To the design office,

We build six-axis handling robots and need a second source for one joint's reducer, because late deliveries now stop our line. We want a cycloidal reducer that also carries the next arm link. We will take 5,000 a year and aim to pay €650 each.

It must have a ratio of 81 and give 690 N m at 15 rpm, and 1,725 N m when starting and stopping. Our motor stage gives 11.5 N m at the rated point. The link loads the output with 7,800 N of outward thrust and 1,500 N m of tilting moment. Backlash may not exceed 1 arcmin. Life is 6,000 hours at the rated point, in grease, with the casing warming from 20 to 60 °C. Our castings close the grease room at both ends, but no grease may pass between the fixed and turning parts.

The arm has a 190 H7 register and sixteen M8 bolts on 208 mm. The rear cover seats 33.5 mm behind the arm face, on a 190 mm register with eight M5 screws on 180 mm. The link seats 48.5 mm in front of the arm face, with fifteen M10 screws on 150 mm, in three groups of five at 14.5° pitch, and a 6 mm dowel at 63 mm radius. Our drive gear sits centrally on the output side. It has an ISO 4156 spline, 10 teeth, module 1.5, 30°. Its 18 mm long hub seats 3.6 mm outside the output face and is clamped by an M12 x 1 nut. Cables run outside the joint.

There is room for 250 mm diameter, 100 mm behind the output face and 40 mm of shaft in front of it. Mass may reach 18 kg.

We expect an ordinary drives maker: machining, gear cutting, heat treatment and grinding in house, with suppliers for pressings, mouldings, forgings, weldments, castings, plating, seals and bearings.

---

## What 1,725 N m does inside a 190 mm register

The register limits the whole mechanism, so I work the peak torque inwards first. With two discs, each takes 862 N m. Peak input is 2.5 x 11.5 = 28.8 N m. At the rated point the input turns at 81 x 15 = 1,215 rpm, and 690 N m from 11.5 N m asks for 690 / (81 x 11.5) = 74% efficiency.

## Where to make the ratio

| Choice | Taken | Alternative | Why it loses |
|---|---|---|---|
| Reduction | 2:1 spur stage, then 40 pins: 1 + 2 x 40 = 81 | One central eccentric, 82 pins | Even on 85 mm radius the pitch is 6.5 mm, which leaves 0.5 mm between 6 mm pins |
| Split | 2:1 | 4:1 and 20 pins | On 42 mm centres the pinion's pitch diameter is 16.8 mm; at module 1 its root is 14.3 mm, less than the 15.8 mm spline |
| Cranks | Three | Two | Torque load on each eccentric rises from 6.8 to 10.3 kN |
| Discs | Two, half a turn apart | One, or three | One throws 1,725 / 0.060 = 28.8 kN sideways onto the output bearings; three make the body 104.5 mm long |
| Output bearing | Angular contact pair inside | Slewing ring round the register | A 30 mm section reaches 250 mm and covers the arm's bolt circle |

The pins lie on 77 mm radius and the throw is 1.5 mm. Each disc has 39 lobes.

## Two discs and forty pins

The worst pin carries about 4T/(KzR) = 4 x 862 / (0.78 x 39 x 0.077) = 1.5 kN. Disc and pin are therefore hard steel. Each disc is 14.4 mm wide, and the pair has 0.2 mm of axial play between the inner rings of the output bearings.

The lobes lie a quarter pitch off the crank bores. The same disc turned over therefore runs half a turn out of phase, and one part serves both places.

The pins lie loose in half-round housing grooves. Lips on the bearings' outer rings keep their ends from falling inwards.

## Twelve kilonewtons on an eccentric

The disc's torque puts 862 / (3 x 0.042) = 6.8 kN on each eccentric. The pins' side force adds up to 14.4 / 3 = 4.8 kN, so the peak is about 12 kN.

A plain bush of 26 x 14 mm would see 13 MPa at 0.8 m/s at the rated point, continuously for 6,000 hours. I use rollers: fourteen of 5 mm, running directly on the 26 mm eccentric and in the 36 mm disc bore. Two taper roller bearings carry each crank.

## A first stage that need not be ground

Pinion and gears have 28 and 56 teeth of module 1, a stock hob size. Their sum, 84, divides by three, so three equal gears mesh with all cranks in phase. Tooth errors reach the output divided by 40, so the price aim settles on hobbed teeth without grinding.

Peak tooth force is 28.8 / 3 / 0.014 = 686 N. Over 9 mm width, with a form factor of 0.35, that gives about 220 MPa. The input spline, 12.1 mm at its root, sees 83 MPa in torsion.

## Holding the link

The two output bearings stand back to back, with ball rows 46.4 mm apart. Even without credit for their contact angle, 1,500 N m is 32 kN on each row; the back-to-back angle widens the base and lowers this.

Outward thrust passes through the end plate and a preload spacer. It puts 7,800 / 1,920 = 4 MPa on the spacer and 1.3 kN on each plate screw.

Three posts pass through the discs with 1.5 mm clearance. Half the peak torque must cross from end plate to posts. Six M10 screws at 40 kN hold 6 x 40 x 0.15 x 53 = 1,900 N m by friction, against 862 N m. The tilting moment also pushes this joint sideways: 32 kN at most, against 6 x 40 x 0.15 = 36 kN of friction that peak torque also draws on. Three dowels fix the position and back the friction. Even without it, each would carry at most 7.6 kN from torque and 10.7 kN from tilting, which is 310 MPa of shear on its bored section of 59 mm²; hardened steel bears that.

## Iron outside, hard steel inside

An aluminium housing would save mass, but the 18 kg limit doesn't demand it. Over a 40 K rise its 170 mm seat would open 0.08 mm against the steel ring, and the fit is only 0.03 mm tight. Cast iron also brings flange and posts near to shape, which serves the price.

| Piece | Material | Process and what it asks of the shape |
|---|---|---|
| Housing | Ductile iron | Sand cast, turned; seats, front spigot and grooves ground in one holding |
| Carrier | Ductile iron | Sand cast with drafted post feet; posts milled |
| End plate | Ductile iron | Sand cast, turned; ground together with its carrier |
| Cycloid disc | 16MnCr5 | Forged with its large holes, carburised, lobes ground |
| Ring pin | 100Cr6 | Cold headed, diameter ground; ends stay as headed |
| Crankshaft | 16MnCr5 | Turned, spline milled, ground; reliefs for the wheel |
| Spur gear | 16MnCr5 | Turned, broached, hobbed, carburised |
| Input shaft | 16MnCr5 | Turned, milled, hobbed, journals ground |
| Collar | C45 | Turned from bar |
| Thrust washer, shim, preload spacer | Spring steel | Stamped flat and ground; shims and spacers in grades |

## Taking out the last arcminute

- Lobes and pins: 2 x 0.0016 plus 0.003 mm in the groove, over 60 mm, gives 0.35 arcmin.
- Eccentric rollers: 0.003 mm over 42 mm gives 0.25.
- Gears: 0.08 mm over 28 mm, divided by 40, gives 0.25.
- Crank splines: none, because the gears are pressed on.

The total is 0.85 arcmin. It depends on sorting pins, housings, discs and rollers into size groups. Each 0.002 mm of spread over 60 mm adds 0.11, so two such steps miss 1 arcmin; the worst pairing must be summed, and the groups narrowed if it fails.

## Bought parts and cables

I buy two output bearings of 140 x 170 x 16, eight taper bearings of 16 x 38 x 14, six roller sets, a 167 x 184 x 9 fluororubber seal, circlips, screws and dowels. The output and taper bearings, the roller sets and the seal are made to order. The reducer has no cables or hoses; the input shaft fills its centre.

## Building from the output side backwards

1. Fit the front circlips and taper bearings in the carrier, then the input shaft with its collar.
2. Add the front output bearing, housing and pins.
3. Set in the cranks, all in phase, then discs, roller sets and washers.
4. Add the rear output bearing, spacer and end plate; drive the dowels and tighten the screws.
5. Fit the rear taper bearings, measure, and choose shims from outside.
6. Press on the gears with their timing marks pointing the same way, then fit the seal.

For service, two M8 jacking holes push the housing off the arm.

## Check against the brief

- Ratio 81: met, with both speeds measured against the fixed housing.
- 690 and 1,725 N m: to be tested. Gear teeth, input spline and plate joint are worked above; bearings and lobe flanks need a test.
- 11.5 N m input: to be tested; I expect about 75% efficiency against 74% needed, so seal, bearing and pin losses must be summed first.
- 7,800 N thrust and 1,500 N m tilting: to be tested, on the bearings once their loads are checked against the makers' ratings, and on the end plate's joint with peak torque added.
- Backlash 1 arcmin: 0.85 as drawn, without size spread; to be tested on built units.
- 6,000 hours, 60 °C and grease tightness: to be tested, once bearing life at 216 million crank turns is found from the makers' ratings.
- Arm, cover, link and drive gear interfaces: met. Arm 190 h7, sixteen M8 on 208; cover 41.5 - 8 = 33.5, eight M5 on 180; link 90 - 41.5 = 48.5, fifteen M10 on 150, dowel at 63; gear seat 93.6 - 90 = 3.6.
- Diameter 250 mm: met, 223. Length 100 mm: met, 90. Shaft 40 mm: met, 33.5.
- Mass 18 kg: 15 by estimate; to be weighed.
- 5,000 a year: castings, forgings, headed pins and stampings suit it; capacity to be tested in a production run.
- €650: not costed. Castings, headed pins, a stock hob and unground gear teeth serve it.

Some weak spots stay open. Carrier and end plate are a numbered pair, so neither is a spare alone; the buyer must say if pairs will do. The made-to-order bearings and seal tie delivery to their suppliers, the very risk behind this order; each needs a second supplier or agreed stock. In the carrier only 2 mm of iron stands between the centre and crank circlip grooves, and in the end plate 0.9 mm between the paired screw counterbores. The first must be checked against the cups' thrust; the second can be milled away.

design.py (build123d, millimetres) builds the pieces and their assembly, and ends with product, the parts list, where each made piece names the folder of its shop programs. Its other words: bodies: what moves as one, the first standing still; joins: how the copies of a body hold; joints: a tree, each at 0 in the pose drawn; flexible: thin and springy; loops: pins that close a linkage; couples: gears, screws, belts and cables; order: each copy with the way it comes from, and how far; show: about six seconds of the product at work; stands: false if it is held, hung or bolted down; mounted: what a wall, door or bench holds; part_of: the larger machine; yearly: how many are made in a year; spec: the ratings, loads, sizes and flows of such a product; tolerances: datums, sizes and fits that matter, by piece. Part 1 of 2:

FILE: design.py
"""Two-stage cycloidal reducer for a robot joint: 3 cranks, 40 pins, ratio 81, 690 N m."""

import math

from build123d import *


# Heights count from the end plate's outer face. Housing, carrier, end plate and shafts have their origin there, on their axis.

EDGE = 0.5  # usual chamfer
DEBURR = 0.3  # light chamfer

# Housing
SPIGOT_D = 190  # registers for the arm casting: ground h7 at the front, turned h8 at the rear
SPIGOT_RELIEF_D, SPIGOT_RELIEF_W = 189.4, 2  # for the grinding wheel
FLANGE_D = 223
REAR_RIM_Z = 8
FLANGE_REAR_Z = 22
FLANGE_FRONT_Z = 41.5
FRONT_RIM_Z = 76
BOLT_CIRCLE_R = 104  # mounting face: 16 x M8 on 208
BOLTS = 16
BOLT_HOLE_D = 9
JACK_THREAD = 8  # two M8 jacking holes, midway between bolt holes
JACK_RELIEF = 6  # opened to the bolt hole size from the rear
RIM_HOLE_R = 90  # rear rim: 8 x M5 on 180
RIM_HOLES = 8
RIM_THREAD = 5
RIM_THREAD_DEPTH = 8
RIM_DRILL_DEPTH = 11
FLANGE_PAD = (14, 10)  # recessed fields for the foundry's marks; they run out through the flange's edge
FLANGE_PAD_R = 108
FLANGE_PAD_ANGLES = (217.5, 232.5)
PAD_DEPTH = 1.5
PAD_CORNER = 2

# Cycloid stage
PINS = 40
LOBES = PINS - 1
PIN_CIRCLE_R = 77
PIN_D = 6  # pins, housings and pairs of discs are matched in size groups of 0.002
GROOVE_D = PIN_D + 0.003  # ground in one holding with the main bearing seats; the pins turn in it
PIN_L = 32.6  # the ends stay as headed
PIN_END_PLAY = 0.6  # between the main bearings' outer rings, which seat on the housing and never on a pin
PIN_END = 0.4
THROW = 1.5
LAND_D = 155  # housing bore between the pins
MID_Z = 36  # plane between the discs
PACK = 29  # room for both discs
PACK_REAR_Z, PACK_FRONT_Z = MID_Z - PACK / 2, MID_Z + PACK / 2
LAND_W = PIN_L + PIN_END_PLAY
LAND_REAR_Z, LAND_FRONT_Z = MID_Z - LAND_W / 2, MID_Z + LAND_W / 2
DISC_W = 14.4
# The lobes are ground after the quench. Profile correction: 0.024 of grease room at tip and root, 0.0016 at the working flank
FLANK_CIRCLE_R = PIN_CIRCLE_R - 0.06
FLANK_OFFSET = PIN_D / 2 - 0.036
FLANK_STEPS = (0, 0.04, 0.08, 0.13, 0.25, 0.35, 0.5)  # from root to tip, in lobes
DISC_CENTRE_D = 34
DISC_HOLE_D = 6  # grease passages
DISC_HOLE_R = 62
DISC_HOLE_SPREAD = 25
DISC_TIMING_D = 4  # lies beside one crank bore, and so tells the two faces apart
DISC_TIMING_R, DISC_TIMING_ASIDE = 65, 12
WINDOW_CORNER = 12.5

# Main bearings: angular contact, back to back. They are no stock size: a bearing maker supplies them to order
MAIN_BORE = 140
MAIN_OD = 170
MAIN_W = 16  # inner ring
MAIN_OUTER_W = LAND_REAR_Z - REAR_RIM_Z
MAIN_BALL = 9
MAIN_BALLS = 44
MAIN_BALL_DEPTH = 8.7  # from the discs' side to the balls' centres
MAIN_SEAT_D = MAIN_BORE + 0.02  # k5
MAIN_HOUSING_D = MAIN_OD - 0.03  # N7
SPACER_T = 1.5  # ground in grades of 1.25 to 1.75, which set the preload
SPACER_OD = 150
SPACER_BORE = MAIN_BORE + 0.6

# Seal, supplied to order. It is drawn as fitted: free, its rim is 0.4 larger and its lip 1.5 smaller
TRACK_D = 167
SEAL_OD = 184
SEAL_W = 9
SEAL_TOP_Z = 75.5
SEAL_FLOOR_Z = SEAL_TOP_Z - SEAL_W

# Carrier
FACE_Z = 90
SHOULDER_Z = PACK_FRONT_Z + MAIN_W
WEB_Z = 53.5  # inner face
POCKET_Z = 71
POCKET_R = 52.5
POCKET_FILLET = 2
LOBE_R = 34
CRANKS = 3
CRANK_R = 42
CRANK_ANGLES = [90 + 360 / CRANKS * k for k in range(CRANKS)]
POST_ANGLES = [a - 180 / CRANKS for a in CRANK_ANGLES]
OUTPUT_R = 75  # output face: 15 x M10 on 150, and a 6 H7 dowel hole
OUTPUT_PITCH = 14.5
OUTPUT_GROUP = 5
OUTPUT_THREAD = 10
OUTPUT_MOUTH = 0.8
OUTPUT_THREAD_DEPTH = 15
OUTPUT_DRILL_DEPTH = 19
LOCATOR_R = 63
LOCATOR_D = 6
LOCATOR_DRILL_D = 5.8
LOCATOR_DEPTH = 10
POST_CORNER = WINDOW_CORNER - THROW - 1.5  # milled all round; the discs pass at 1.5
POST_SPREAD = 14
POST_FILLET = 1.5
FOOT_Z = PACK_FRONT_Z + POST_FILLET  # beyond the discs the posts stay as cast
FOOT_CORNER = 12.5
FOOT_DRAFT = 1.5
FOOT_FILLET = 3

# End plate. It is screwed to its carrier; the two are dowelled, ground in line, and stay a numbered pair.
# The marking field clocks it: it lies beside the post that is 120 degrees clockwise from the locating hole, seen from the front
PLATE_D = 152
PLATE_T = 20.5
PLATE_RIM_Z = PACK_REAR_Z - MAIN_W - SPACER_T
SCREW_R = 53
SCREW_SPREAD = 10
SCREW_D = 10  # class 12.9, tightened to 40 kN
SCREW_L = 25
SCREW_HOLE_D = 11
SCREW_SEAT_D = 17.5
SCREW_SEAT_Z = 11
SCREW_THREAD_DEPTH = 19
SCREW_DRILL_DEPTH = 24
DOWEL_R = 38
DOWEL_D = 10.01  # m6
DOWEL_HOLE_D = 9.99  # 10 M7, reamed through plate and post together: never loose on m6, and an M6 screw draws the dowel with about 9.5 kN
DOWEL_DRILL_D = 9.8
DOWEL_L = 30
DOWEL_Z = 6
DOWEL_THREAD = 6  # for the puller
DOWEL_THREAD_DEPTH, DOWEL_BORE_DEPTH = 10, 16  # ISO 8735
DOWEL_VENT = 0.15  # flat that lets the air out of the blind hole
DOWEL_DEPTH = 18  # in the post
PLATE_PAD = (14.5, 10)  # recessed field for the maker's mark
PLATE_PAD_R = 33
PLATE_PAD_ANGLE = 290

# Taper roller bearings of cranks and input shaft, supplied to order between the stock sizes 30202 and 30203, and their circlips
TAPER_BORE = 16
TAPER_OD = 38
TAPER_T = 14
TAPER_CUP_W = 11
TAPER_ROLLERS = 13
TAPER_ANGLE = 12  # cup raceway from the axis
TAPER_LEAN = 10  # roller from the axis
CUP_SEAT_D = TAPER_OD  # K6, a push fit: the cups slide up to their circlips under the preload
SHIM_OD, SHIM_BORE = TAPER_OD - 0.2, 31  # between each rear cup and its circlip
SHIM_T = 1  # ground in grades of 0.7 to 1.3; picked last and from outside, for 0.02 of preload
JOURNAL_D = TAPER_BORE + 0.01  # m5
JOURNAL_RELIEF_D, JOURNAL_RELIEF_W = 15.6, 1  # for the grinding wheel
BORE_CLIP_T = 1.5  # DIN 472 38 x 1.5
BORE_GROOVE_D = 40
BORE_GROOVE_W = 1.6
CLIP_T = 1  # DIN 471 16 x 1, on the cranks and on the input shaft
CLIP_GROOVE_W = 1.1
CLIP_GROOVE_D = 15.2

# Crankshaft
ECCENTRIC_D = 26
ECCENTRIC_W = 14
CRANK_NECK_D = 22
ROLLER_D = 5  # the roller sets are supplied to order
ROLLER_PLAY = 0.003  # across the bore; rollers are picked by size group for each eccentric and bore
ROLLER_L = 12
ROLLERS = 14
CAGE_W = 14.3
DISC_BORE_D = ECCENTRIC_D + 2 * ROLLER_D
WASHER_T = 1.5
WASHER_OD = 31
WASHER_BORE = 16.2
REAR_CUP_Z = PACK_REAR_Z - WASHER_T - TAPER_T
FRONT_CUP_Z = PACK_FRONT_Z + WASHER_T + TAPER_T
CRANK_TOP_Z = 82.4
CENTRE_D, CENTRE_MOUTH, CENTRE_DEPTH = 2, 4.2, 4.5  # DIN 332 A2

# First stage: no profile shift, contact ratio 1.7, tip clearance 0.25, tip lands of 0.7.
MODULE = 1
PRESSURE_ANGLE = 20
GEAR_TEETH = 56
PINION_TEETH = 28
BACKLASH = 0.04  # off each wheel
TOOTH_CASE = 0.2 * MODULE  # carburised depth, which leaves the tips a tough core
GEAR_D = MODULE * (GEAR_TEETH + 2)
PINION_D = MODULE * (PINION_TEETH + 2)
GEAR_Z = 72.5
GEAR_W = 9
GEAR_HUB_W = 6
GEAR_RECESS_D = 33.5
GEAR_RECESS_FILLET = 0.6
MARK_R, MARK_ANGLE = 12.5, 162  # timing mark over a spline tooth of the crank: the gears mesh when their three marks point the same way
MARK_D, MARK_DEPTH = 2, 0.3

# Splines: involute, ISO 4156, 10z x 1.5m x 30, side fit. The tips are turned down so that bearing cone and collar pass
SPLINE_TEETH = 10
SPLINE_MODULE = 1.5
SPLINE_ANGLE = 30
SPLINE_D = 15.8
# A hob would run out into journal and pinion, so the gaps are milled, with fillet roots to suit the cutters
CRANK_ROOT_R = 1
CRANK_SPLINE_Z = GEAR_Z - 0.1
HUB_MINOR_D, HUB_MAJOR_D = 14.2, 16.2
HUB_PRESS = 0.02  # across a tooth: the hard gear is pressed onto the tough spline, whose flanks centre it without play
INPUT_ROOT_R = 0.75  # the flanks are true down to 13.5, so the input takes any hub INT 10z x 1.5m x 30P or 30R
INPUT_SPLINE_PLAY = 0.04  # off a tooth, fit f

# Input shaft
INPUT_CUP_Z = 8
REAR_CLIP_Z, FRONT_CLIP_Z = INPUT_CUP_Z + TAPER_T, FRONT_CUP_Z - TAPER_T - CLIP_T  # behind the cones
WAIST_REAR_Z, WAIST_FRONT_Z = REAR_CLIP_Z + CLIP_T, FRONT_CLIP_Z  # the groove walls on which the preload bears
INPUT_NECK_D, INPUT_NECK_FILLET = 20, 1
INPUT_WAIST_D = 15.9
PINION_Z = 72
PINION_TOP_Z = 85.3
COLLAR_D = 23
COLLAR_H = 8.3
COLLAR_BORE = 16
COLLAR_SEAT_D = COLLAR_BORE + 0.03
COLLAR_SEAT_FILLET = 0.5
COLLAR_MOUTH_D = 17.5
COLLAR_MOUTH_H = 2.5
INPUT_SPLINE_Z = PINION_TOP_Z + COLLAR_H - COLLAR_MOUTH_H
INPUT_SPLINE_TOP_Z = 108.7
INPUT_THREAD = 12  # M12 x 1 for the nut of the drive gear, DIN 981 KM1; the gear's hub passes over it
INPUT_PITCH = 1
INPUT_RELIEF_D = 10.6
INPUT_RELIEF_W = 1.5
THREAD_TOP_Z = 117.4
THREAD_CHAMFER = 0.8
TIP_D = 10.5
TIP_Z = 123.5
FLATS = 9
TIP_CENTRE_D, TIP_CENTRE_MOUTH, TIP_CENTRE_DEPTH = 2.5, 5.3, 5.5  # DIN 332 A2.5

CRANK_TURN = 184.7
INPUT_TURN = 90 + (270 - CRANK_TURN) * GEAR_TEETH / PINION_TEETH + 3.5 * 360 / PINION_TEETH
HOUSING_TURN = 270 + CRANK_TURN / PINS
ROOT_PIN = round((CRANK_TURN - HOUSING_TURN) % 360 * PINS / 360) + 1  # the pin that lies deepest in the rear disc
GEAR_CLIP_TURN = 75
BORE_CLIP_TURN = 250

RATIO = PINS * GEAR_TEETH / PINION_TEETH  # input against the carrier; against the housing it is one more
RATED_TORQUE = 690  # N m at 15 rpm
PEAK_TORQUE = 2.5 * RATED_TORQUE  # starting and stopping
INPUT_TORQUE = 11.5  # N m at 75% efficiency
RATED_THRUST = 7800  # N

ON_FLOOR = (Align.CENTER, Align.CENTER, Align.MIN)
COARSE_PITCH = {5: 0.8, 6: 1, 8: 1.25, 10: 1.5}
TAP_DRILL = {5: 4.2, 6: 5, 8: 6.8, 10: 8.5}
DRILL_POINT = 140


def polar(radius, angle):
    return radius * math.cos(math.radians(angle)), radius * math.sin(math.radians(angle))


CRANK_SPOTS = [polar(CRANK_R, a) for a in CRANK_ANGLES]
BEARING_SPOTS = [*CRANK_SPOTS, (0, 0)]
SCREW_SPOTS = [polar(SCREW_R, a + side * SCREW_SPREAD) for a in POST_ANGLES for side in (-1, 1)]
DOWEL_SPOTS = [polar(DOWEL_R, a) for a in POST_ANGLES]
OUTPUT_SPOTS = [polar(OUTPUT_R, a + (k - OUTPUT_GROUP // 2) * OUTPUT_PITCH) for a in POST_ANGLES for k in range(OUTPUT_GROUP)]
LOCATOR_SPOT = polar(LOCATOR_R, POST_ANGLES[0])
BOLT_SPOTS = [polar(BOLT_CIRCLE_R, 360 / BOLTS * k) for k in range(BOLTS)]
JACK_SPOTS = [polar(BOLT_CIRCLE_R, 180 / BOLTS + a) for a in (0, 180)]
RIM_SPOTS = [polar(RIM_HOLE_R, 360 / RIM_HOLES * (k + 0.5)) for k in range(RIM_HOLES)]
PIN_SPOTS = [polar(PIN_CIRCLE_R, 360 / PINS * k) for k in range(PINS)]
DISC_HOLE_SPOTS = [polar(DISC_HOLE_R, a + side * DISC_HOLE_SPREAD) for a in CRANK_ANGLES for side in (-1, 1)]
DISC_TIMING_SPOT = polar(DISC_TIMING_R, CRANK_ANGLES[0] + DISC_TIMING_ASIDE)
MARK_SPOT = polar(MARK_R, MARK_ANGLE)


def section(*points):
    """Half section of a round piece, from (diameter, height) corners."""
    with BuildSketch(Plane.XZ) as sketch:
        Polygon(*[(d / 2, z) for d, z in points], align=None)
    return sketch.sketch


def turned(*points):
    with BuildPart() as body:
        revolve(section(*points), axis=Axis.Z)
    return body.part


def blind_hole(d, depth, drill_d, drill_depth, mouth, way):
    """Tapped or reamed hole with its drill point and countersink, from z = 0 upward (way 1) or downward (-1)."""
    point = drill_d / 2 / math.tan(math.radians(DRILL_POINT / 2))
    corners = [(0, 0), (d + 2 * mouth, 0), (d, mouth), (d, depth), (drill_d, depth), (drill_d, drill_depth), (0, drill_depth + point)]
    return turned(*[(across, way * z) for across, z in dict.fromkeys(corners)])


def countersink(d, mouth, way):
    return turned((0, 0), (d + 2 * mouth, 0), (d, way * mouth), (0, way * mouth))


def centre_hole(d, mouth, depth, way):
    cone = (mouth - d) / 2 / math.tan(math.radians(30))
    point = d / 2 / math.tan(math.radians(59))
    return turned((0, 0), (mouth, 0), (d, way * cone), (d, way * depth), (0, way * (depth + point)))


def at_height(spots, z):
    return [(x, y, z) for x, y in spots]


def arcs_at(body, z):
    return body.edges().filter_by(GeomType.CIRCLE).filter_by_position(Axis.Z, z - 0.01, z + 0.01)


def all_round(edges, count):
    """The face inside one tooth's edges, repeated round the axis."""
    return Face(Wire([edge.rotate(Axis.Z, 360 / count * k) for k in range(count) for edge in edges]))


def involute(teeth, module, angle, thinning, low_d, high_d):
    """Five points up the flank that bounds a tooth gap on +x; the tooth is thinner than half a pitch by thinning."""
    pressure = math.radians(angle)
    base = module * teeth / 2 * math.cos(pressure)
    at_base = (math.pi / 2 + thinning / module) / teeth - math.tan(pressure) + pressure
    low, high = (math.sqrt(max((d / 2 / base) ** 2 - 1, 0)) for d in (low_d, high_d))
    rolls = [low + (high - low) * k / 4 for k in range(5)]
    return [polar(base * math.hypot(1, roll), math.degrees(at_base + roll - math.atan(roll))) for roll in rolls]


def toothed(teeth, module, angle, thinning, root_d, tip_d):
    """Outline of involute teeth with flat roots and a gap on +x. Under the base circle the flanks are radial."""
    pitch = 360 / teeth
    across = lambda point: polar(math.hypot(*point), pitch - math.degrees(math.atan2(point[1], point[0])))
    flank = involute(teeth, module, angle, thinning, root_d, tip_d)
    foot = polar(root_d / 2, math.degrees(math.atan2(flank[0][1], flank[0][0])))
    with BuildLine() as tooth:
        ThreePointArc((foot[0], -foot[1]), (root_d / 2, 0), foot)
        for points in ([foot, *flank], [across(point) for point in (foot, *flank)]):
            if math.dist(foot, flank[0]) > 0.001:
                Line(*points[:2])
            ThreePointArc(*points[1:4])
            ThreePointArc(*points[3:])
        ThreePointArc(flank[-1], polar(tip_d / 2, pitch / 2), across(flank[-1]))
    return all_round(tooth.edges(), teeth)


def gear_outline(teeth):
    return toothed(teeth, MODULE, PRESSURE_ANGLE, BACKLASH, MODULE * (teeth - 2.5), MODULE * (teeth + 2))


def hub_outline():
    """Broached bore of the spur gear, with a tooth on +x."""
    return toothed(SPLINE_TEETH, SPLINE_MODULE, SPLINE_ANGLE, HUB_PRESS, HUB_MINOR_D, HUB_MAJOR_D)


def spline_flank(root_r, thinning, inset=0):
    """Points up a spline's flank from its root fillet to beyond the tip; inset by root_r, they are the centres of a round that rolls along it."""
    pressure = math.radians(SPLINE_ANGLE)
    base = SPLINE_MODULE * SPLINE_TEETH / 2 * math.cos(pressure)
    nested = math.tan(pressure) - pressure + root_r / base - (math.pi / 2 + thinning / SPLINE_MODULE) / SPLINE_TEETH
    roll = 0.5
    for _ in range(6):  # the round touches both flanks where the involute function equals nested
        roll -= (roll - math.atan(roll) - nested) * (1 + roll**-2)
    ends = (roll - (root_r - inset) / base, math.sqrt((HUB_MAJOR_D / 2 / base) ** 2 - 1) + inset / base)
    return involute(SPLINE_TEETH, SPLINE_MODULE, SPLINE_ANGLE, thinning - 2 * inset / math.cos(pressure), *[2 * base * math.hypot(1, end) for end in ends])


def spline_gap(root_r, thinning):
    """One gap of a shaft's spline, on +x."""
    flank, middle = spline_flank(root_r, thinning), spline_flank(root_r, thinning, root_r)[0][0]
    other = [(x, -y) for x, y in flank]
    with BuildSketch() as gap:
        with BuildLine():
            ThreePointArc(other[0], (middle - root_r, 0), flank[0])
            for points in (flank, other):
                ThreePointArc(*points[:3])
                ThreePointArc(*points[2:])
            ThreePointArc(flank[-1], (HUB_MAJOR_D / 2, 0), other[-1])
        make_face()
    return gap.sketch


def cycloid(t, offset=FLANK_OFFSET):
    """Point of the disc's flank: a shortened epicycloid, offset inward by the pin. t counts lobes from the root on +x."""
    a = 2 * math.pi * t / LOBES
    x = FLANK_CIRCLE_R * math.cos(a) - THROW * math.cos(PINS * a)
    y = FLANK_CIRCLE_R * math.sin(a) - THROW * math.sin(PINS * a)
    nx = FLANK_CIRCLE_R * math.cos(a) - THROW * PINS * math.cos(PINS * a)
    ny = FLANK_CIRCLE_R * math.sin(a) - THROW * PINS * math.sin(PINS * a)
    return x - offset * nx / math.hypot(nx, ny), y - offset * ny / math.hypot(nx, ny)


def lobe_arcs(offset=FLANK_OFFSET):
    """Start, middle and end of the twelve arcs that follow one lobe within 0.001."""
    steps = [*FLANK_STEPS, *[1 - t for t in FLANK_STEPS[-2::-1]]]
    return [[cycloid(t, offset) for t in (a, (a + b) / 2, b)] for a, b in zip(steps, steps[1:])]


def post_outline(corner):
    """Rounded triangle of a carrier post or of its window in the disc, on +x."""
    with BuildSketch() as outline:
        with BuildLine():
            ThreePointArc(polar(SCREW_R, -POST_SPREAD), (SCREW_R, 0), polar(SCREW_R, POST_SPREAD))
            Polyline(polar(SCREW_R, POST_SPREAD), (DOWEL_R, 0), polar(SCREW_R, -POST_SPREAD))
        make_face()
        offset(amount=corner)
    return outline.sketch


def make_housing():
    with BuildPart() as housing:
        revolve(section(
            (MAIN_HOUSING_D + 2 * DEBURR, REAR_RIM_Z), (SPIGOT_D - 2 * EDGE, REAR_RIM_Z), (SPIGOT_D, REAR_RIM_Z + EDGE),
            (SPIGOT_D, FLANGE_REAR_Z), (FLANGE_D - 2, FLANGE_REAR_Z), (FLANGE_D, FLANGE_REAR_Z + 1),
            (FLANGE_D, FLANGE_FRONT_Z - EDGE), (FLANGE_D - 2 * EDGE, FLANGE_FRONT_Z),
            (SPIGOT_RELIEF_D, FLANGE_FRONT_Z), (SPIGOT_RELIEF_D, FLANGE_FRONT_Z + SPIGOT_RELIEF_W), (SPIGOT_D, FLANGE_FRONT_Z + SPIGOT_RELIEF_W),
            (SPIGOT_D, FRONT_RIM_Z - 1.5), (SPIGOT_D - 1.5, FRONT_RIM_Z),
            (SEAL_OD + 2 * DEBURR, FRONT_RIM_Z), (SEAL_OD, FRONT_RIM_Z - 0.8), (SEAL_OD, SEAL_FLOOR_Z),
            (MAIN_HOUSING_D + 2 * EDGE, SEAL_FLOOR_Z), (MAIN_HOUSING_D, SEAL_FLOOR_Z - EDGE), (MAIN_HOUSING_D, LAND_FRONT_Z),
            (LAND_D, LAND_FRONT_Z), (LAND_D, LAND_REAR_Z), (MAIN_HOUSING_D, LAND_REAR_Z), (MAIN_HOUSING_D, REAR_RIM_Z + DEBURR)), axis=Axis.Z)
        with BuildSketch(Plane.XY.offset(LAND_REAR_Z)):  # half-round pin grooves
            with Locations(*PIN_SPOTS):
                Circle(GROOVE_D / 2)
        extrude(amount=LAND_W, mode=Mode.SUBTRACT)
        with Locations(*at_height(BOLT_SPOTS, FLANGE_FRONT_Z)):
            CounterSinkHole(BOLT_HOLE_D / 2, BOLT_HOLE_D / 2 + DEBURR, counter_sink_angle=90)
        with Locations(*at_height(JACK_SPOTS, FLANGE_FRONT_Z)):
            CounterSinkHole(JACK_THREAD / 2, JACK_THREAD / 2 + DEBURR, counter_sink_angle=90)
        with Locations(*at_height(JACK_SPOTS, FLANGE_REAR_Z)):
            Cylinder(BOLT_HOLE_D / 2, JACK_RELIEF, align=ON_FLOOR, mode=Mode.SUBTRACT)
        rear_mouth = countersink(BOLT_HOLE_D, DEBURR, 1)
        with Locations(*at_height(BOLT_SPOTS + JACK_SPOTS, FLANGE_REAR_Z)):
            add(rear_mouth, mode=Mode.SUBTRACT)
        rim_hole = blind_hole(RIM_THREAD, RIM_THREAD_DEPTH, TAP_DRILL[RIM_THREAD], RIM_DRILL_DEPTH, DEBURR, 1)
        with Locations(*at_height(RIM_SPOTS, REAR_RIM_Z)):
            add(rim_hole, mode=Mode.SUBTRACT)
        with BuildSketch(Plane.XY.offset(FLANGE_REAR_Z)) as fields:
            with Locations(*[Location(polar(FLANGE_PAD_R, a), a) for a in FLANGE_PAD_ANGLES]):
                RectangleRounded(*FLANGE_PAD, PAD_CORNER)
        extrude(amount=PAD_DEPTH, mode=Mode.SUBTRACT)
        extrude(fields.sketch.moved(Pos(0, 0, DEBURR)), amount=-DEBURR, taper=-45, mode=Mode.SUBTRACT)  # their rims are broken
    return housing.part


def posts(corner, z):
    with BuildSketch(Plane.XY.offset(z)) as three:
        outline = post_outline(corner)
        with PolarLocations(0, CRANKS, POST_ANGLES[0]):
            add(outline)
    return three.sketch


def post_roots(body, z):
    """The edges in which the posts meet the faces at that height."""
    faces = body.faces().filter_by(Plane.XY).filter_by_position(Axis.Z, z - 0.01, z + 0.01)
    return [edge for face in faces for wire in face.inner_wires() for edge in wire.edges()]


def carrier_with_posts(body, post_end_z):
    """A round body with the three posts under its inner face, as they are cast."""
    with BuildPart() as carrier:
        add(body)
        extrude(posts(FOOT_CORNER, WEB_Z), amount=post_end_z - WEB_Z, taper=FOOT_DRAFT)
        fillet(post_roots(carrier, WEB_Z), FOOT_FILLET)
    return carrier.part


def bearing_bore(z0, z1, groove_z):
    """Seat of a taper bearing's cup through a wall, with its circlip groove and lead-ins."""
    return turned((0, z0), (CUP_SEAT_D + 2 * EDGE, z0), (CUP_SEAT_D, z0 + EDGE), (CUP_SEAT_D, groove_z), (BORE_GROOVE_D, groove_z),
                  (BORE_GROOVE_D, groove_z + BORE_GROOVE_W), (CUP_SEAT_D, groove_z + BORE_GROOVE_W), (CUP_SEAT_D, z1 - EDGE),
                  (CUP_SEAT_D + 2 * EDGE, z1), (0, z1))


def make_carrier():
    body = turned((0, WEB_Z), (MAIN_SEAT_D - 2 * EDGE, WEB_Z), (MAIN_SEAT_D, WEB_Z + EDGE), (MAIN_SEAT_D, SHOULDER_Z),
                  (TRACK_D, SHOULDER_Z), (TRACK_D, FACE_Z - 2), (TRACK_D - 2, FACE_Z), (0, FACE_Z))
    with BuildPart() as carrier:
        add(carrier_with_posts(body, PLATE_T))
        split(bisect_by=Plane.XY.offset(FOOT_Z))
        extrude(posts(POST_CORNER, FOOT_Z), amount=PLATE_T - FOOT_Z)
        fillet(post_roots(carrier, FOOT_Z), POST_FILLET)
        with BuildSketch(Plane.XZ) as pocket:
            Polygon((0, POCKET_Z), (POCKET_R, POCKET_Z), (POCKET_R, FACE_Z - 1), (POCKET_R + 1, FACE_Z), (0, FACE_Z), align=None)
            fillet(pocket.vertices().group_by(Axis.Y)[0].sort_by(Axis.X)[-1], POCKET_FILLET)
        revolve(axis=Axis.Z, mode=Mode.SUBTRACT)
        with Locations(*at_height(CRANK_SPOTS, POCKET_Z)):
            Cylinder(LOBE_R, FACE_Z - POCKET_Z, align=ON_FLOOR, mode=Mode.SUBTRACT)
        lobe_rim = countersink(2 * LOBE_R, DEBURR, -1)
        with Locations(*at_height(CRANK_SPOTS, FACE_Z)):
            add(lobe_rim, mode=Mode.SUBTRACT)
        bore = bearing_bore(WEB_Z, POCKET_Z, FRONT_CUP_Z - BORE_GROOVE_W + BORE_CLIP_T)
        with Locations(*BEARING_SPOTS):
            add(bore, mode=Mode.SUBTRACT)
        output_hole = blind_hole(OUTPUT_THREAD, OUTPUT_THREAD_DEPTH, TAP_DRILL[OUTPUT_THREAD], OUTPUT_DRILL_DEPTH, OUTPUT_MOUTH, -1)
        with Locations(*at_height(OUTPUT_SPOTS, FACE_Z)):
            add(output_hole, mode=Mode.SUBTRACT)
        locator_hole = blind_hole(LOCATOR_D, LOCATOR_DEPTH, LOCATOR_DRILL_D, LOCATOR_DEPTH + 1, DEBURR, -1)
        with Locations((*LOCATOR_SPOT, FACE_Z)):
            add(locator_hole, mode=Mode.SUBTRACT)
        screw_hole = blind_hole(SCREW_D, SCREW_THREAD_DEPTH, TAP_DRILL[SCREW_D], SCREW_DRILL_DEPTH, EDGE, 1)
        with Locations(*at_height(SCREW_SPOTS, PLATE_T)):
            add(screw_hole, mode=Mode.SUBTRACT)
        dowel_hole = blind_hole(DOWEL_HOLE_D, DOWEL_DEPTH, DOWEL_DRILL_D, DOWEL_DEPTH, EDGE, 1)
        with Locations(*at_height(DOWEL_SPOTS, PLATE_T)):
            add(dowel_hole, mode=Mode.SUBTRACT)
    return carrier.part


def make_end_plate():
    with BuildPart() as plate:
        revolve(section((0, 0), (PLATE_D - 2, 0), (PLATE_D, 1), (PLATE_D, PLATE_RIM_Z), (MAIN_SEAT_D, PLATE_RIM_Z),
                        (MAIN_SEAT_D, PLATE_T - EDGE), (MAIN_SEAT_D - 2 * EDGE, PLATE_T), (0, PLATE_T)), axis=Axis.Z)
        crank_bore = bearing_bore(0, PLATE_T, REAR_CUP_Z - SHIM_T - BORE_CLIP_T)
        with Locations(*CRANK_SPOTS):
            add(crank_bore, mode=Mode.SUBTRACT)
        add(bearing_bore(0, PLATE_T, INPUT_CUP_Z - SHIM_T - BORE_CLIP_T), mode=Mode.SUBTRACT)
        screw_seat = turned((0, 0), (SCREW_SEAT_D + 2 * DEBURR, 0), (SCREW_SEAT_D, DEBURR), (SCREW_SEAT_D, SCREW_SEAT_Z),
                            (SCREW_HOLE_D, SCREW_SEAT_Z), (SCREW_HOLE_D, PLATE_T), (0, PLATE_T))
        with Locations(*SCREW_SPOTS):
            add(screw_seat, mode=Mode.SUBTRACT)
        dowel_mouth = countersink(DOWEL_HOLE_D, EDGE, 1)
        with Locations(*DOWEL_SPOTS):
            Cylinder(DOWEL_HOLE_D / 2, PLATE_T, align=ON_FLOOR, mode=Mode.SUBTRACT)
            add(dowel_mouth, mode=Mode.SUBTRACT)
        with BuildSketch():
            with Locations(Location(polar(PLATE_PAD_R, PLATE_PAD_ANGLE), PLATE_PAD_ANGLE)):
                RectangleRounded(*PLATE_PAD, PAD_CORNER)
        extrude(amount=PAD_DEPTH, mode=Mode.SUBTRACT)
    return plate.part


def make_cycloid_disc():
    """The lobes lie a quarter pitch off the crank bores, so the same disc, turned over, runs half a turn out of phase.
    The timing holes of the two discs then lie on either side of the same crank."""
    window = post_outline(WINDOW_CORNER)
    with BuildLine() as lobe:
        for arc in lobe_arcs():
            ThreePointArc(*arc)
    with BuildPart() as disc:
        with BuildSketch(Plane.XY.offset(-DISC_W / 2)):
            add(all_round(lobe.edges(), LOBES))
            Circle(DISC_CENTRE_D / 2, mode=Mode.SUBTRACT)
            with Locations(*CRANK_SPOTS):
                Circle(DISC_BORE_D / 2, mode=Mode.SUBTRACT)
            with PolarLocations(0, CRANKS, POST_ANGLES[0]):
                add(window, mode=Mode.SUBTRACT)
            with Locations(*DISC_HOLE_SPOTS):
                Circle(DISC_HOLE_D / 2, mode=Mode.SUBTRACT)
            with Locations(DISC_TIMING_SPOT):
                Circle(DISC_TIMING_D / 2, mode=Mode.SUBTRACT)
        extrude(amount=DISC_W)
        for way in (1, -1):
            lead_in = countersink(DISC_BORE_D, EDGE, way)
            with Locations(*at_height(CRANK_SPOTS, -way * DISC_W / 2)):
                add(lead_in, mode=Mode.SUBTRACT)
    return disc.part


def make_crankshaft():
    lower_groove, upper_groove = GEAR_Z - CLIP_GROOVE_W, GEAR_Z + GEAR_HUB_W
    gap = spline_gap(CRANK_ROOT_R, 0)
    with BuildPart() as crank:
        revolve(section(
            (0, REAR_CUP_Z), (JOURNAL_D - 2 * EDGE, REAR_CUP_Z), (JOURNAL_D, REAR_CUP_Z + EDGE),
            (JOURNAL_D, PACK_REAR_Z - JOURNAL_RELIEF_W), (JOURNAL_RELIEF_D, PACK_REAR_Z - JOURNAL_RELIEF_W), (JOURNAL_RELIEF_D, PACK_REAR_Z),
            (CRANK_NECK_D, PACK_REAR_Z), (CRANK_NECK_D, PACK_FRONT_Z),
            (JOURNAL_RELIEF_D, PACK_FRONT_Z), (JOURNAL_RELIEF_D, PACK_FRONT_Z + JOURNAL_RELIEF_W), (JOURNAL_D, PACK_FRONT_Z + JOURNAL_RELIEF_W),
            (JOURNAL_D, FRONT_CUP_Z), (SPLINE_D, FRONT_CUP_Z + EDGE),
            (SPLINE_D, lower_groove), (CLIP_GROOVE_D, lower_groove), (CLIP_GROOVE_D, GEAR_Z), (SPLINE_D, GEAR_Z),
            (SPLINE_D, upper_groove), (CLIP_GROOVE_D, upper_groove), (CLIP_GROOVE_D, upper_groove + CLIP_GROOVE_W), (SPLINE_D, upper_groove + CLIP_GROOVE_W),
            (SPLINE_D, CRANK_TOP_Z - EDGE), (SPLINE_D - 2 * EDGE, CRANK_TOP_Z), (0, CRANK_TOP_Z)), axis=Axis.Z)
        eccentric = turned((0, 0), (ECCENTRIC_D - 2 * DEBURR, 0), (ECCENTRIC_D, DEBURR), (ECCENTRIC_D, ECCENTRIC_W), (0, ECCENTRIC_W))
        with Locations((THROW, 0, PACK_REAR_Z), Location((-THROW, 0, PACK_FRONT_Z), (180, 0, 0))):
            add(eccentric)
        with BuildSketch(Plane.XY.offset(CRANK_SPLINE_Z)):
            with PolarLocations(0, SPLINE_TEETH):
                add(gap)
        extrude(amount=CRANK_TOP_Z - CRANK_SPLINE_Z, mode=Mode.SUBTRACT)
        for z, way in ((REAR_CUP_Z, 1), (CRANK_TOP_Z, -1)):
            hole = centre_hole(CENTRE_D, CENTRE_MOUTH, CENTRE_DEPTH, way)
            with Locations((0, 0, z)):
                add(hole, mode=Mode.SUBTRACT)
    return crank.part


def make_spur_gear():
    """A tooth gap and a tooth of the bore lie on +x, in line with the rear eccentric; both are cut from the timing mark."""
    with BuildPart() as gear:
        extrude(gear_outline(GEAR_TEETH), amount=GEAR_W, dir=(0, 0, 1))
        with Locations((0, 0, GEAR_HUB_W)):
            Cylinder(GEAR_RECESS_D / 2, GEAR_W - GEAR_HUB_W, align=ON_FLOOR, mode=Mode.SUBTRACT)
        fillet(arcs_at(gear, GEAR_HUB_W), GEAR_RECESS_FILLET)
        extrude(hub_outline(), amount=GEAR_HUB_W, dir=(0, 0, 1), mode=Mode.SUBTRACT)
        mark = blind_hole(MARK_D, MARK_DEPTH, MARK_D, MARK_DEPTH, 0, -1)
        with Locations((*MARK_SPOT, GEAR_HUB_W)):
            add(mark, mode=Mode.SUBTRACT)
    return gear.part


def make_input_shaft():
    relief_top = INPUT_SPLINE_TOP_Z + INPUT_RELIEF_W
    rear_groove, front_groove = WAIST_REAR_Z - CLIP_GROOVE_W, WAIST_FRONT_Z + CLIP_GROOVE_W
    gap = spline_gap(INPUT_ROOT_R, INPUT_SPLINE_PLAY)
    with BuildPart() as shaft:
        revolve(section(
            (0, INPUT_CUP_Z), (JOURNAL_D - 2 * EDGE, INPUT_CUP_Z), (JOURNAL_D, INPUT_CUP_Z + EDGE), (JOURNAL_D, rear_groove),
            (CLIP_GROOVE_D, rear_groove), (CLIP_GROOVE_D, WAIST_REAR_Z), (INPUT_WAIST_D, WAIST_REAR_Z),
            (INPUT_WAIST_D, WAIST_FRONT_Z), (CLIP_GROOVE_D, WAIST_FRONT_Z), (CLIP_GROOVE_D, front_groove),
            (JOURNAL_D, front_groove), (JOURNAL_D, FRONT_CUP_Z - JOURNAL_RELIEF_W), (JOURNAL_RELIEF_D, FRONT_CUP_Z - JOURNAL_RELIEF_W), (JOURNAL_RELIEF_D, FRONT_CUP_Z),
            (INPUT_NECK_D, FRONT_CUP_Z), (INPUT_NECK_D, PINION_TOP_Z), (COLLAR_SEAT_D, PINION_TOP_Z), (COLLAR_SEAT_D, INPUT_SPLINE_Z - EDGE),
            (SPLINE_D, INPUT_SPLINE_Z), (SPLINE_D, INPUT_SPLINE_TOP_Z - EDGE), (SPLINE_D - 2 * EDGE, INPUT_SPLINE_TOP_Z),
            (INPUT_RELIEF_D, INPUT_SPLINE_TOP_Z), (INPUT_RELIEF_D, relief_top), (INPUT_THREAD, relief_top),
            (INPUT_THREAD, THREAD_TOP_Z - THREAD_CHAMFER), (TIP_D, THREAD_TOP_Z), (TIP_D, TIP_Z - DEBURR), (TIP_D - 2 * DEBURR, TIP_Z), (0, TIP_Z)), axis=Axis.Z)
        with BuildSketch(Plane.XY.offset(PINION_Z)):
            add(gear_outline(PINION_TEETH))
        extrude(amount=PINION_TOP_Z - PINION_Z)
        for z, radius in ((PINION_Z, INPUT_NECK_FILLET), (PINION_TOP_Z, COLLAR_SEAT_FILLET)):
            fillet(arcs_at(shaft, z).sort_by(SortBy.LENGTH)[-1], radius)
        with BuildSketch(Plane.XY.offset(INPUT_SPLINE_Z)):
            with PolarLocations(0, SPLINE_TEETH, 180 / SPLINE_TEETH):
                add(gap)
        extrude(amount=INPUT_SPLINE_TOP_Z - INPUT_SPLINE_Z, mode=Mode.SUBTRACT)
        with BuildSketch(Plane.XY.offset(THREAD_TOP_Z)):
            with PolarLocations(FLATS, 2):
                Rectangle(FLATS, TIP_D)
        extrude(amount=TIP_Z - THREAD_TOP_Z, mode=Mode.SUBTRACT)
        rear_hole = centre_hole(CENTRE_D, CENTRE_MOUTH, CENTRE_DEPTH, 1)
        with Locations((0, 0, INPUT_CUP_Z)):
            add(rear_hole, mode=Mode.SUBTRACT)
        tip_hole = centre_hole(TIP_CENTRE_D, TIP_CENTRE_MOUTH, TIP_CENTRE_DEPTH, -1)
        with Locations((0, 0, TIP_Z)):
            add(tip_hole, mode=Mode.SUBTRACT)
    return shaft.part


def make_collar():
    with BuildPart() as collar:
        revolve(section((COLLAR_BORE + 2 * EDGE, 0), (COLLAR_D, 0), (COLLAR_D, COLLAR_H - DEBURR), (COLLAR_D - 2 * DEBURR, COLLAR_H), (COLLAR_MOUTH_D, COLLAR_H),
                        (COLLAR_MOUTH_D, COLLAR_H - COLLAR_MOUTH_H), (COLLAR_BORE, COLLAR_H - COLLAR_MOUTH_H), (COLLAR_BORE, EDGE)), axis=Axis.Z)
    return collar.part


def make_ring_pin():
    with BuildPart() as pin:
        Cylinder(PIN_D / 2, PIN_L)
        chamfer(pin.edges().filter_by(GeomType.CIRCLE), PIN_END)
    return pin.part


def flat_ring(outer, bore, thickness):
    with BuildPart() as ring:
        with BuildSketch():
            Circle(outer / 2)
            Circle(bore / 2, mode=Mode.SUBTRACT)
        extrude(amount=thickness)
    return ring.part


def make_thrust_washer():
    return flat_ring(WASHER_OD, WASHER_BORE, WASHER_T)


def make_shim():
    return flat_ring(SHIM_OD, SHIM_BORE, SHIM_T)


def make_preload_spacer():
    return flat_ring(SPACER_OD, SPACER_BORE, SPACER_T)


# Bought parts. A main bearing has its disc side on z = 0.
MAIN_PITCH_R = (MAIN_BORE + MAIN_OD) / 4


def main_ring(*corners):
    with BuildPart() as ring:
        with BuildSketch(Plane.XZ):
            Polygon(*[(d / 2, z) for d, z in corners], align=None)
            with Locations((MAIN_PITCH_R, MAIN_BALL_DEPTH)):
                Circle(MAIN_BALL / 2 + 0.02, mode=Mode.SUBTRACT)
        revolve(axis=Axis.Z)
    return ring.part


def make_main_bearing_outer_ring():
    back = (LAND_W - PACK) / 2
    lip = 2 * PIN_CIRCLE_R - GROOVE_D - 0.1  # holds the pin ends in their grooves
    front = back + MAIN_OUTER_W
    return main_ring((lip - 2.4, 0.2), (lip, 0.2), (lip, back), (MAIN_OD - 1, back), (MAIN_OD, back + EDGE), (MAIN_OD, front - 0.3), (MAIN_OD - 0.6, front),
                     (MAIN_OD - 5, front), (MAIN_OD - 6.4, MAIN_BALL_DEPTH), (2 * MAIN_PITCH_R, MAIN_BALL_DEPTH - 3), (lip, back + 1.6), (lip - 2.4, back + 1.6))


def make_main_bearing_inner_ring():
    return main_ring((MAIN_BORE + 0.6, 0), (MAIN_BORE + 4.5, 0), (MAIN_BORE + 4.5, 5), (MAIN_BORE + 6.4, MAIN_BALL_DEPTH), (PLATE_D, MAIN_BALL_DEPTH + 2),
                     (PLATE_D, MAIN_W - EDGE), (PLATE_D - 1, MAIN_W), (MAIN_BORE + 1.6, MAIN_W), (MAIN_BORE, MAIN_W - 0.8), (MAIN_BORE, 0.3))


def make_main_bearing_balls():
    with BuildPart() as balls:
        with BuildSketch(Plane.XZ):  # the cage
            with Locations((MAIN_PITCH_R + 0.5, MAIN_BALL_DEPTH + 2.5)):
                Rectangle(2, 5)
            with Locations((MAIN_PITCH_R + 1, MAIN_BALL_DEPTH + 5.1)):  # its closed back
                Rectangle(4, 0.8)
        revolve(axis=Axis.Z)
        with Locations((0, 0, MAIN_BALL_DEPTH)):
            with PolarLocations(MAIN_PITCH_R, MAIN_BALLS):
                Sphere(MAIN_BALL / 2)
    return balls.part


# A taper roller bearing has the back of its cup on z = 0.
TAPER_PITCH_R = (TAPER_BORE + TAPER_OD) / 4
TAPER_LOW, TAPER_HIGH = 0.13 * TAPER_T, 0.81 * TAPER_T  # the raceway lies between two ribs
TAPER_APEX = (TAPER_LOW + TAPER_HIGH) / 2 - TAPER_PITCH_R / math.tan(math.radians(TAPER_LEAN))


def taper_d(z, angle):
    return 2 * (z - TAPER_APEX) * math.tan(math.radians(angle))


def make_taper_bearing_cup():
    with BuildPart() as cup:
        revolve(section((taper_d(0, TAPER_ANGLE) + 0.04, 0), (TAPER_OD - 0.6, 0), (TAPER_OD, 0.3), (TAPER_OD, TAPER_CUP_W - 0.3),
                        (TAPER_OD - 0.6, TAPER_CUP_W), (taper_d(TAPER_CUP_W, TAPER_ANGLE) + 0.04, TAPER_CUP_W)), axis=Axis.Z)
    return cup.part


def make_taper_bearing_cone():
    half = math.tan(math.radians(TAPER_ANGLE - TAPER_LEAN))
    slant, long = TAPER_PITCH_R / math.sin(math.radians(TAPER_LEAN)), TAPER_HIGH - TAPER_LOW
    low, high = (taper_d(z, 2 * TAPER_LEAN - TAPER_ANGLE) + 0.1 for z in (TAPER_LOW, TAPER_HIGH))
    cage_low, cage_high = TAPER_LOW - 1.2, TAPER_HIGH + 1.2
    with BuildPart() as cone:
        revolve(section((low + 2.6, cage_low + 0.7), (low + 2.6, cage_low), (taper_d(cage_low, TAPER_LEAN) + 2.4, cage_low),  # the cage, flanged at its small end
                        (taper_d(cage_high, TAPER_LEAN) + 2.4, cage_high), (taper_d(cage_high, TAPER_LEAN) + 0.8, cage_high),
                        (taper_d(cage_low + 0.7, TAPER_LEAN) + 0.8, cage_low + 0.7)), axis=Axis.Z)
        with Locations(*[Rot(0, 0, 360 * k / TAPER_ROLLERS) * Pos(0, 0, TAPER_APEX) * Rot(0, TAPER_LEAN, 0) * Pos(0, 0, slant) for k in range(TAPER_ROLLERS)]):
            Cone((slant - long / 2) * half, (slant + long / 2) * half, long)
        revolve(section((TAPER_BORE + 0.6, 0), (low + 1.4, 0), (low + 1.4, TAPER_LOW), (low, TAPER_LOW), (high, TAPER_HIGH), (high + 3.6, TAPER_HIGH),
                        (high + 3.6, TAPER_T), (TAPER_BORE + 1, TAPER_T), (TAPER_BORE, TAPER_T - EDGE), (TAPER_BORE, 0.3)), axis=Axis.Z)
    return cone.part


def make_roller_cage():
    middle = (ECCENTRIC_D + ROLLER_D) / 2
    with BuildPart() as cage:
        Cylinder(DISC_BORE_D / 2 - 0.6, CAGE_W)
        Cylinder(middle + 0.6, CAGE_W - 2, mode=Mode.SUBTRACT)
        Cylinder(ECCENTRIC_D / 2 + 0.6, CAGE_W, mode=Mode.SUBTRACT)
        with PolarLocations(middle, ROLLERS):
            Cylinder((ROLLER_D - ROLLER_PLAY / 2) / 2, ROLLER_L)
    return cage.part


def make_bore_circlip():
    outer, lug, width, hole, gap = BORE_GROOVE_D / 2, 5, 3.7, 2.2, 8
    reach, across = outer - lug + hole, gap / 2 + hole
    turn = math.asin(across / reach)
    with BuildPart() as ring:
        with BuildSketch() as flat:
            Circle(outer + width)
            with Locations((0, -0.2 * width)):
                Circle(outer - 0.8 * width, mode=Mode.SUBTRACT)  # the ring thins towards its lugs
            with Locations(Location((0, 0, 0), (0, 0, math.degrees(turn)))):
                with Locations((-gap / 4, -outer)):
                    Rectangle(2 * hole + gap / 2, 2 * lug)
            mirror(about=Plane.YZ)
            Circle(outer, mode=Mode.INTERSECT)
            Rectangle(gap, 2 * outer, align=(Align.CENTER, Align.MAX), mode=Mode.SUBTRACT)
            fillet(flat.vertices(), 0.2 * width)
            with Locations(*[(side * across, -reach * math.cos(turn)) for side in (-1, 1)]):
                Circle(hole / 2, mode=Mode.SUBTRACT)
        extrude(amount=BORE_CLIP_T)
    return ring.part


def make_shaft_circlip():
    inner, lug, width, hole, wide, gap = CLIP_GROOVE_D / 2, 3.7, 2.2, 1.7, 3.4, 3.3
    across = (gap + wide) / 2
    with BuildPart() as ring:
        with BuildSketch() as flat:
            with Locations((0, 0.2 * width)):
                Circle(inner + 0.8 * width)  # the ring thins towards its lugs
            with Locations((-across, -0.6 * inner), (across, -0.6 * inner)):
                Rectangle(wide, inner + lug, align=(Align.CENTER, Align.MAX))
            Circle(inner + lug, mode=Mode.INTERSECT)
            Circle(inner, mode=Mode.SUBTRACT)
            Rectangle(gap, inner + 2 * lug, align=(Align.CENTER, Align.MAX), mode=Mode.SUBTRACT)
            fillet(flat.vertices(), 0.15 * width)
            down = math.sqrt((inner + lug - hole) ** 2 - across**2)
            with Locations((-across, -down), (across, -down)):
                Circle(hole / 2, mode=Mode.SUBTRACT)
        extrude(amount=CLIP_T)
    return ring.part


def make_gear_circlip():
    return make_shaft_circlip()


def make_lip_seal():
    """Air side on z = 0; corners as (out from the track, depth)."""
    room = (SEAL_OD - TRACK_D) / 2
    case = [(3.6, 0), (5.4, 0), (5.7, 0.3), (6, 0), (room - 0.5, 0), (room, 0.7), (room, SEAL_W - 0.9), (room - 0.5, SEAL_W), (room - 2, SEAL_W), (room - 2.3, 2.5)]
    lip = [(2.7, 2.5), (2.3, 3.8), (2.7, 5), (3.6, 5.4), (3.6, 6.5), (3.1, 7.2), (2.7, 8.3), (2, 8.3), (0, 6.6), (0, 6.3), (1.6, 2.6), (0, 0.9), (0, 0.3), (2.4, 0.8)]
    with BuildPart() as seal:
        revolve(section(*[(TRACK_D + 2 * out, z) for out, z in case + lip]), axis=Axis.Z)
    return seal.part


def make_screw():
    """ISO 4762 M10: the head stands on z = 0."""
    with BuildPart() as screw:
        revolve(section((0, -SCREW_L), (SCREW_D - 1.2, -SCREW_L), (SCREW_D, 0.6 - SCREW_L), (SCREW_D, 0), (16, 0), (16, 9), (14.2, 10), (0, 10)), axis=Axis.Z)
        with BuildSketch(Plane.XY.offset(10)):
            RegularPolygon(4, 6, major_radius=False)
        extrude(amount=-5.5, mode=Mode.SUBTRACT)
    return screw.part

def make_dowel():
    with BuildPart() as dowel:
        Cylinder(DOWEL_D / 2, DOWEL_L, align=ON_FLOOR)
        chamfer(dowel.edges().filter_by(GeomType.CIRCLE), 1, 0.4)
        add(blind_hole(DOWEL_THREAD, DOWEL_THREAD_DEPTH, TAP_DRILL[DOWEL_THREAD], DOWEL_BORE_DEPTH, DEBURR, 1), mode=Mode.SUBTRACT)
        with Locations((DOWEL_D - DOWEL_VENT, 0)):
            Box(DOWEL_D, DOWEL_D, DOWEL_L, align=ON_FLOOR, mode=Mode.SUBTRACT)
    return dowel.part


def place(spot, z, turn=0, over=False):
    return Location((*spot, z)) * Rot(0, 0, turn) * Rot(0, 180 if over else 0, 0)


def thrown(spot, side):
    """Centre of the rear (side 1) or front (-1) eccentric of a crank at spot."""
    x, y = polar(side * THROW, CRANK_TURN)
    return spot[0] + x, spot[1] + y


AXIS = (0, 0)
REAR_DISC_Z, FRONT_DISC_Z = MID_Z - PACK / 4, MID_Z + PACK / 4
REAR_CUPS = [*[(spot, REAR_CUP_Z) for spot in CRANK_SPOTS], (AXIS, INPUT_CUP_Z)]
TAPER_PLACES = [*[place(spot, z) for spot, z in REAR_CUPS], *[place(spot, FRONT_CUP_Z, over=True) for spot in BEARING_SPOTS]]
MAIN_PLACES = [place(AXIS, PACK_REAR_Z, over=True), place(AXIS, PACK_FRONT_Z)]

if __name__ == "__main__":
    disc, crank, gear, pin, washer = make_cycloid_disc(), make_crankshaft(), make_spur_gear(), make_ring_pin(), make_thrust_washer()
    outer_ring, inner_ring, balls = make_main_bearing_outer_ring(), make_main_bearing_inner_ring(), make_main_bearing_balls()
    cup, cone, cage, shim = make_taper_bearing_cup(), make_taper_bearing_cone(), make_roller_cage(), make_shim()
    bore_clip, gear_clip, shaft_clip, screw, dowel = make_bore_circlip(), make_gear_circlip(), make_shaft_circlip(), make_screw(), make_dowel()
    assembly = Compound(children=[
        place(AXIS, 0, HOUSING_TURN) * make_housing(),  # Housing-1
        place(AXIS, 0) * make_carrier(),  # Carrier-1
        place(AXIS, 0) * make_end_plate(),  # End plate-1
        place(thrown(AXIS, 1), REAR_DISC_Z) * disc,  # Cycloid disc-1
        place(thrown(AXIS, -1), FRONT_DISC_Z, over=True) * disc,  # Cycloid disc-2
        *[Rot(0, 0, HOUSING_TURN) * place(spot, MID_Z) * pin for spot in PIN_SPOTS],  # Ring pin
        *[place(spot, 0, CRANK_TURN) * crank for spot in CRANK_SPOTS],  # Crankshaft
        *[place(spot, GEAR_Z, CRANK_TURN) * gear for spot in CRANK_SPOTS],  # Spur gear
        place(AXIS, 0, INPUT_TURN) * make_input_shaft(),  # Input shaft-1
        place(AXIS, PINION_TOP_Z) * make_collar(),  # Collar-1
        *[place(spot, z) * washer for z in (PACK_REAR_Z - WASHER_T, PACK_FRONT_Z) for spot in CRANK_SPOTS],  # Thrust washer
        place(AXIS, PLATE_RIM_Z) * make_preload_spacer(),  # Preload spacer-1
        *[where * outer_ring for where in MAIN_PLACES],  # Main bearing outer ring
        *[where * inner_ring for where in MAIN_PLACES],  # Main bearing inner ring
        *[where * balls for where in MAIN_PLACES],  # Main bearing balls
        *[where * cup for where in TAPER_PLACES],  # Taper bearing cup
        *[where * cone for where in TAPER_PLACES],  # Taper bearing cone
        *[place(thrown(spot, side), z) * cage for side, z in ((1, REAR_DISC_Z), (-1, FRONT_DISC_Z)) for spot in CRANK_SPOTS],  # Roller cage
        *[place(spot, z - SHIM_T - BORE_CLIP_T, BORE_CLIP_TURN) * bore_clip for spot, z in REAR_CUPS],  # Bore circlip
        *[place(spot, FRONT_CUP_Z, CRANK_ANGLES[0] + 90) * bore_clip for spot in BEARING_SPOTS],  # Bore circlip
        *[place(spot, z, GEAR_CLIP_TURN) * gear_clip for z in (GEAR_Z - CLIP_T, GEAR_Z + GEAR_HUB_W) for spot in CRANK_SPOTS],  # Gear circlip
        *[place(AXIS, z) * shaft_clip for z in (REAR_CLIP_Z, FRONT_CLIP_Z)],  # Shaft circlip
        *[place(spot, z - SHIM_T) * shim for spot, z in REAR_CUPS],  # Shim
        place(AXIS, SEAL_TOP_Z, over=True) * make_lip_seal(),  # Lip seal-1
        *[place(spot, SCREW_SEAT_Z, over=True) * screw for spot in SCREW_SPOTS],  # Screw
        *[place(spot, DOWEL_Z) * dowel for spot in DOWEL_SPOTS],  # Dowel
    ])


def copies(piece, *numbers):
    return [f"{piece}-{n}" for n in numbers]


def hinge(name, on, moves, spot, z):
    return {"name": name, "type": "hinge", "on": on, "moves": moves, "at": [*spot, z], "axis": [0, 0, 1]}


def put(names, way, travel):
    return {"put": names, "from": [0, 0, way], "travel": travel}


def taper(n):
    return [f"Taper bearing cup-{n}", f"Taper bearing cone-{n}"]


def main_bearing(n):
    return [f"Main bearing {part}-{n}" for part in ("outer ring", "inner ring", "balls")]


EACH = range(1, CRANKS + 1)
RING_PINS = copies("Ring pin", *range(1, PINS + 1))
FRONT, REAR = 1, -1
CASE_STEEL = "case-hardening steel 16MnCr5"
MAIN_BEARING = "angular contact ball bearing 140 x 170 x 16, with pin lip"
TAPER_BEARING = f"taper roller bearing {TAPER_BORE} x {TAPER_OD} x {TAPER_T}"
SHAFT_CIRCLIP = {"bought": "shaft circlip DIN 471 16 x 1, groove 15.2 x 1.1", "material": "spring steel", "finish": "blackened spring steel", "grams": 0.8, "flexible": True}

product = {
    "name": "Cycloidal robot joint reducer, ratio 81",
    "yearly": 5000,
    "part_of": "industrial robot arm",  # which brings the motor, brake and stops, and whose castings close the grease room at both ends
    "stands": False,
    "mounted": ["Housing-1"],
    "pieces": {
        "Housing": {"folder": "housing", "material": "ductile iron", "finish": "#555553 steel"},
        "Carrier": {"folder": "carrier", "material": "ductile iron", "finish": "#6a6a68 steel",
                    "threads": [{"male": False, "d": SCREW_D, "pitch": COARSE_PITCH[SCREW_D], "from": [*spot, PLATE_T], "to": [*spot, PLATE_T + SCREW_THREAD_DEPTH]} for spot in SCREW_SPOTS]},
        "End plate": {"folder": "end_plate", "material": "ductile iron", "finish": "ground steel"},
        "Cycloid disc": {"folder": "cycloid_disc", "material": CASE_STEEL, "finish": "ground steel"},
        "Ring pin": {"folder": "ring_pin", "material": "bearing steel 100Cr6", "finish": "ground steel"},
        "Crankshaft": {"folder": "crankshaft", "material": CASE_STEEL, "finish": "#6e6b64 steel"},
        "Spur gear": {"folder": "spur_gear", "material": CASE_STEEL, "finish": "#6e6b64 steel"},
        "Input shaft": {"folder": "input_shaft", "material": CASE_STEEL, "finish": "#6e6b64 steel"},
        "Collar": {"folder": "collar", "material": "steel C45", "finish": "#6e6b64 steel"},
        "Thrust washer": {"folder": "thrust_washer", "material": "spring steel", "finish": "ground steel"},
        "Shim": {"folder": "shim", "material": "spring steel", "finish": "ground steel"},
        "Preload spacer": {"folder": "preload_spacer", "material": "spring steel", "finish": "ground steel"},
        "Main bearing outer ring": {"bought": MAIN_BEARING, "material": "bearing steel", "finish": "ground steel", "grams": 270},
        "Main bearing inner ring": {"bought": MAIN_BEARING, "material": "bearing steel", "finish": "ground steel", "grams": 210},
        "Main bearing balls": {"bought": MAIN_BEARING, "material": "steel balls in a steel cage", "finish": "blackened steel", "grams": 145},
        "Taper bearing cup": {"bought": TAPER_BEARING, "material": "bearing steel", "finish": "ground steel", "grams": 29},
        "Taper bearing cone": {"bought": TAPER_BEARING, "material": "bearing steel ring and rollers, pressed steel cage", "finish": "ground steel", "grams": 45},
        "Roller cage": {"bought": "needle roller and cage bearing K 26 x 36 x 14.5", "material": "bearing steel rollers in a steel cage", "finish": "ground steel", "grams": 36},
        "Bore circlip": {"bought": "bore circlip DIN 472 38 x 1.5, groove 40 x 1.6", "material": "spring steel", "finish": "ground steel", "grams": 3.8, "flexible": True},
        "Gear circlip": SHAFT_CIRCLIP,
        "Shaft circlip": SHAFT_CIRCLIP,
        "Lip seal": {"bought": "rotary shaft seal 167 x 184 x 9, type AS, fkm", "material": "rubber FKM", "finish": "#4e2c30 rubber", "grams": 70},
        "Screw": {"bought": f"ISO4762 M{SCREW_D}x{SCREW_L}", "finish": "blackened steel"},  # locked with threadlocker; only the thread is listed
        "Dowel": {"bought": "hardened dowel pin 10 m6 x 30 with M6 pulling thread, steel, ISO 8735", "material": "hardened steel", "finish": "blackened steel", "grams": 15},
    },
    "bodies": {
        "housing": ["Housing-1", "Lip seal-1", *RING_PINS, *copies("Main bearing outer ring", 1, 2)],
        "carrier": ["Carrier-1", "End plate-1", "Preload spacer-1", *copies("Main bearing inner ring", 1, 2), *copies("Main bearing balls", 1, 2),
                    *copies("Screw", *range(1, 7)), *copies("Dowel", *EACH), *copies("Taper bearing cup", *range(1, 9)), *copies("Bore circlip", *range(1, 9)),
                    *copies("Shim", 1, 2, 3, 4)],
        **{f"crank {n}": [f"Crankshaft-{n}", f"Spur gear-{n}", *copies("Taper bearing cone", n, n + 4), *copies("Thrust washer", n, n + 3),
                          *copies("Roller cage", n, n + 3), *copies("Gear circlip", n, n + 3)] for n in EACH},
        "input": ["Input shaft-1", "Collar-1", *copies("Taper bearing cone", 4, 8), *copies("Shaft circlip", 1, 2)],
        "rear disc": ["Cycloid disc-1"],
        "front disc": ["Cycloid disc-2"],
    },
    "joins": [
        ["Lip seal-1", "Housing-1", "press"],
        ["Collar-1", "Input shaft-1", "press"],
        ["Main bearing inner ring-1", "End plate-1", "press"],
        ["Main bearing inner ring-2", "Carrier-1", "press"],
        *[[ring, "Housing-1", "press"] for ring in copies("Main bearing outer ring", 1, 2)],
        *[[dowel, piece, "press"] for dowel in copies("Dowel", *EACH) for piece in ("Carrier-1", "End plate-1")],
        *[[cone, f"Crankshaft-{n}", "press"] for n in EACH for cone in copies("Taper bearing cone", n, n + 4)],
        *[[cone, "Input shaft-1", "press"] for cone in copies("Taper bearing cone", 4, 8)],
        *[[f"Spur gear-{n}", f"Crankshaft-{n}", "press"] for n in EACH],
        *[[f"Bore circlip-{n}", "End plate-1" if n <= 4 else "Carrier-1", "snap"] for n in range(1, 9)],
        *[[clip, f"Crankshaft-{n}", "snap"] for n in EACH for clip in copies("Gear circlip", n, n + 3)],
        *[[clip, "Input shaft-1", "snap"] for clip in copies("Shaft circlip", 1, 2)],
    ],
    "tolerances": {"together": [["Carrier", "End plate"]]},  # the dowel holes are reamed through the screwed-up pair, which is numbered and stays together
    "joints": [
        hinge("output", "housing", "carrier", AXIS, MID_Z),
        hinge("input", "carrier", "input", AXIS, MID_Z),
        *[hinge(f"crank {n}", "carrier", f"crank {n}", CRANK_SPOTS[n - 1], MID_Z) for n in EACH],
        hinge("rear disc", "crank 1", "rear disc", thrown(CRANK_SPOTS[0], 1), REAR_DISC_Z),
        hinge("front disc", "crank 1", "front disc", thrown(CRANK_SPOTS[0], -1), FRONT_DISC_Z),
    ],
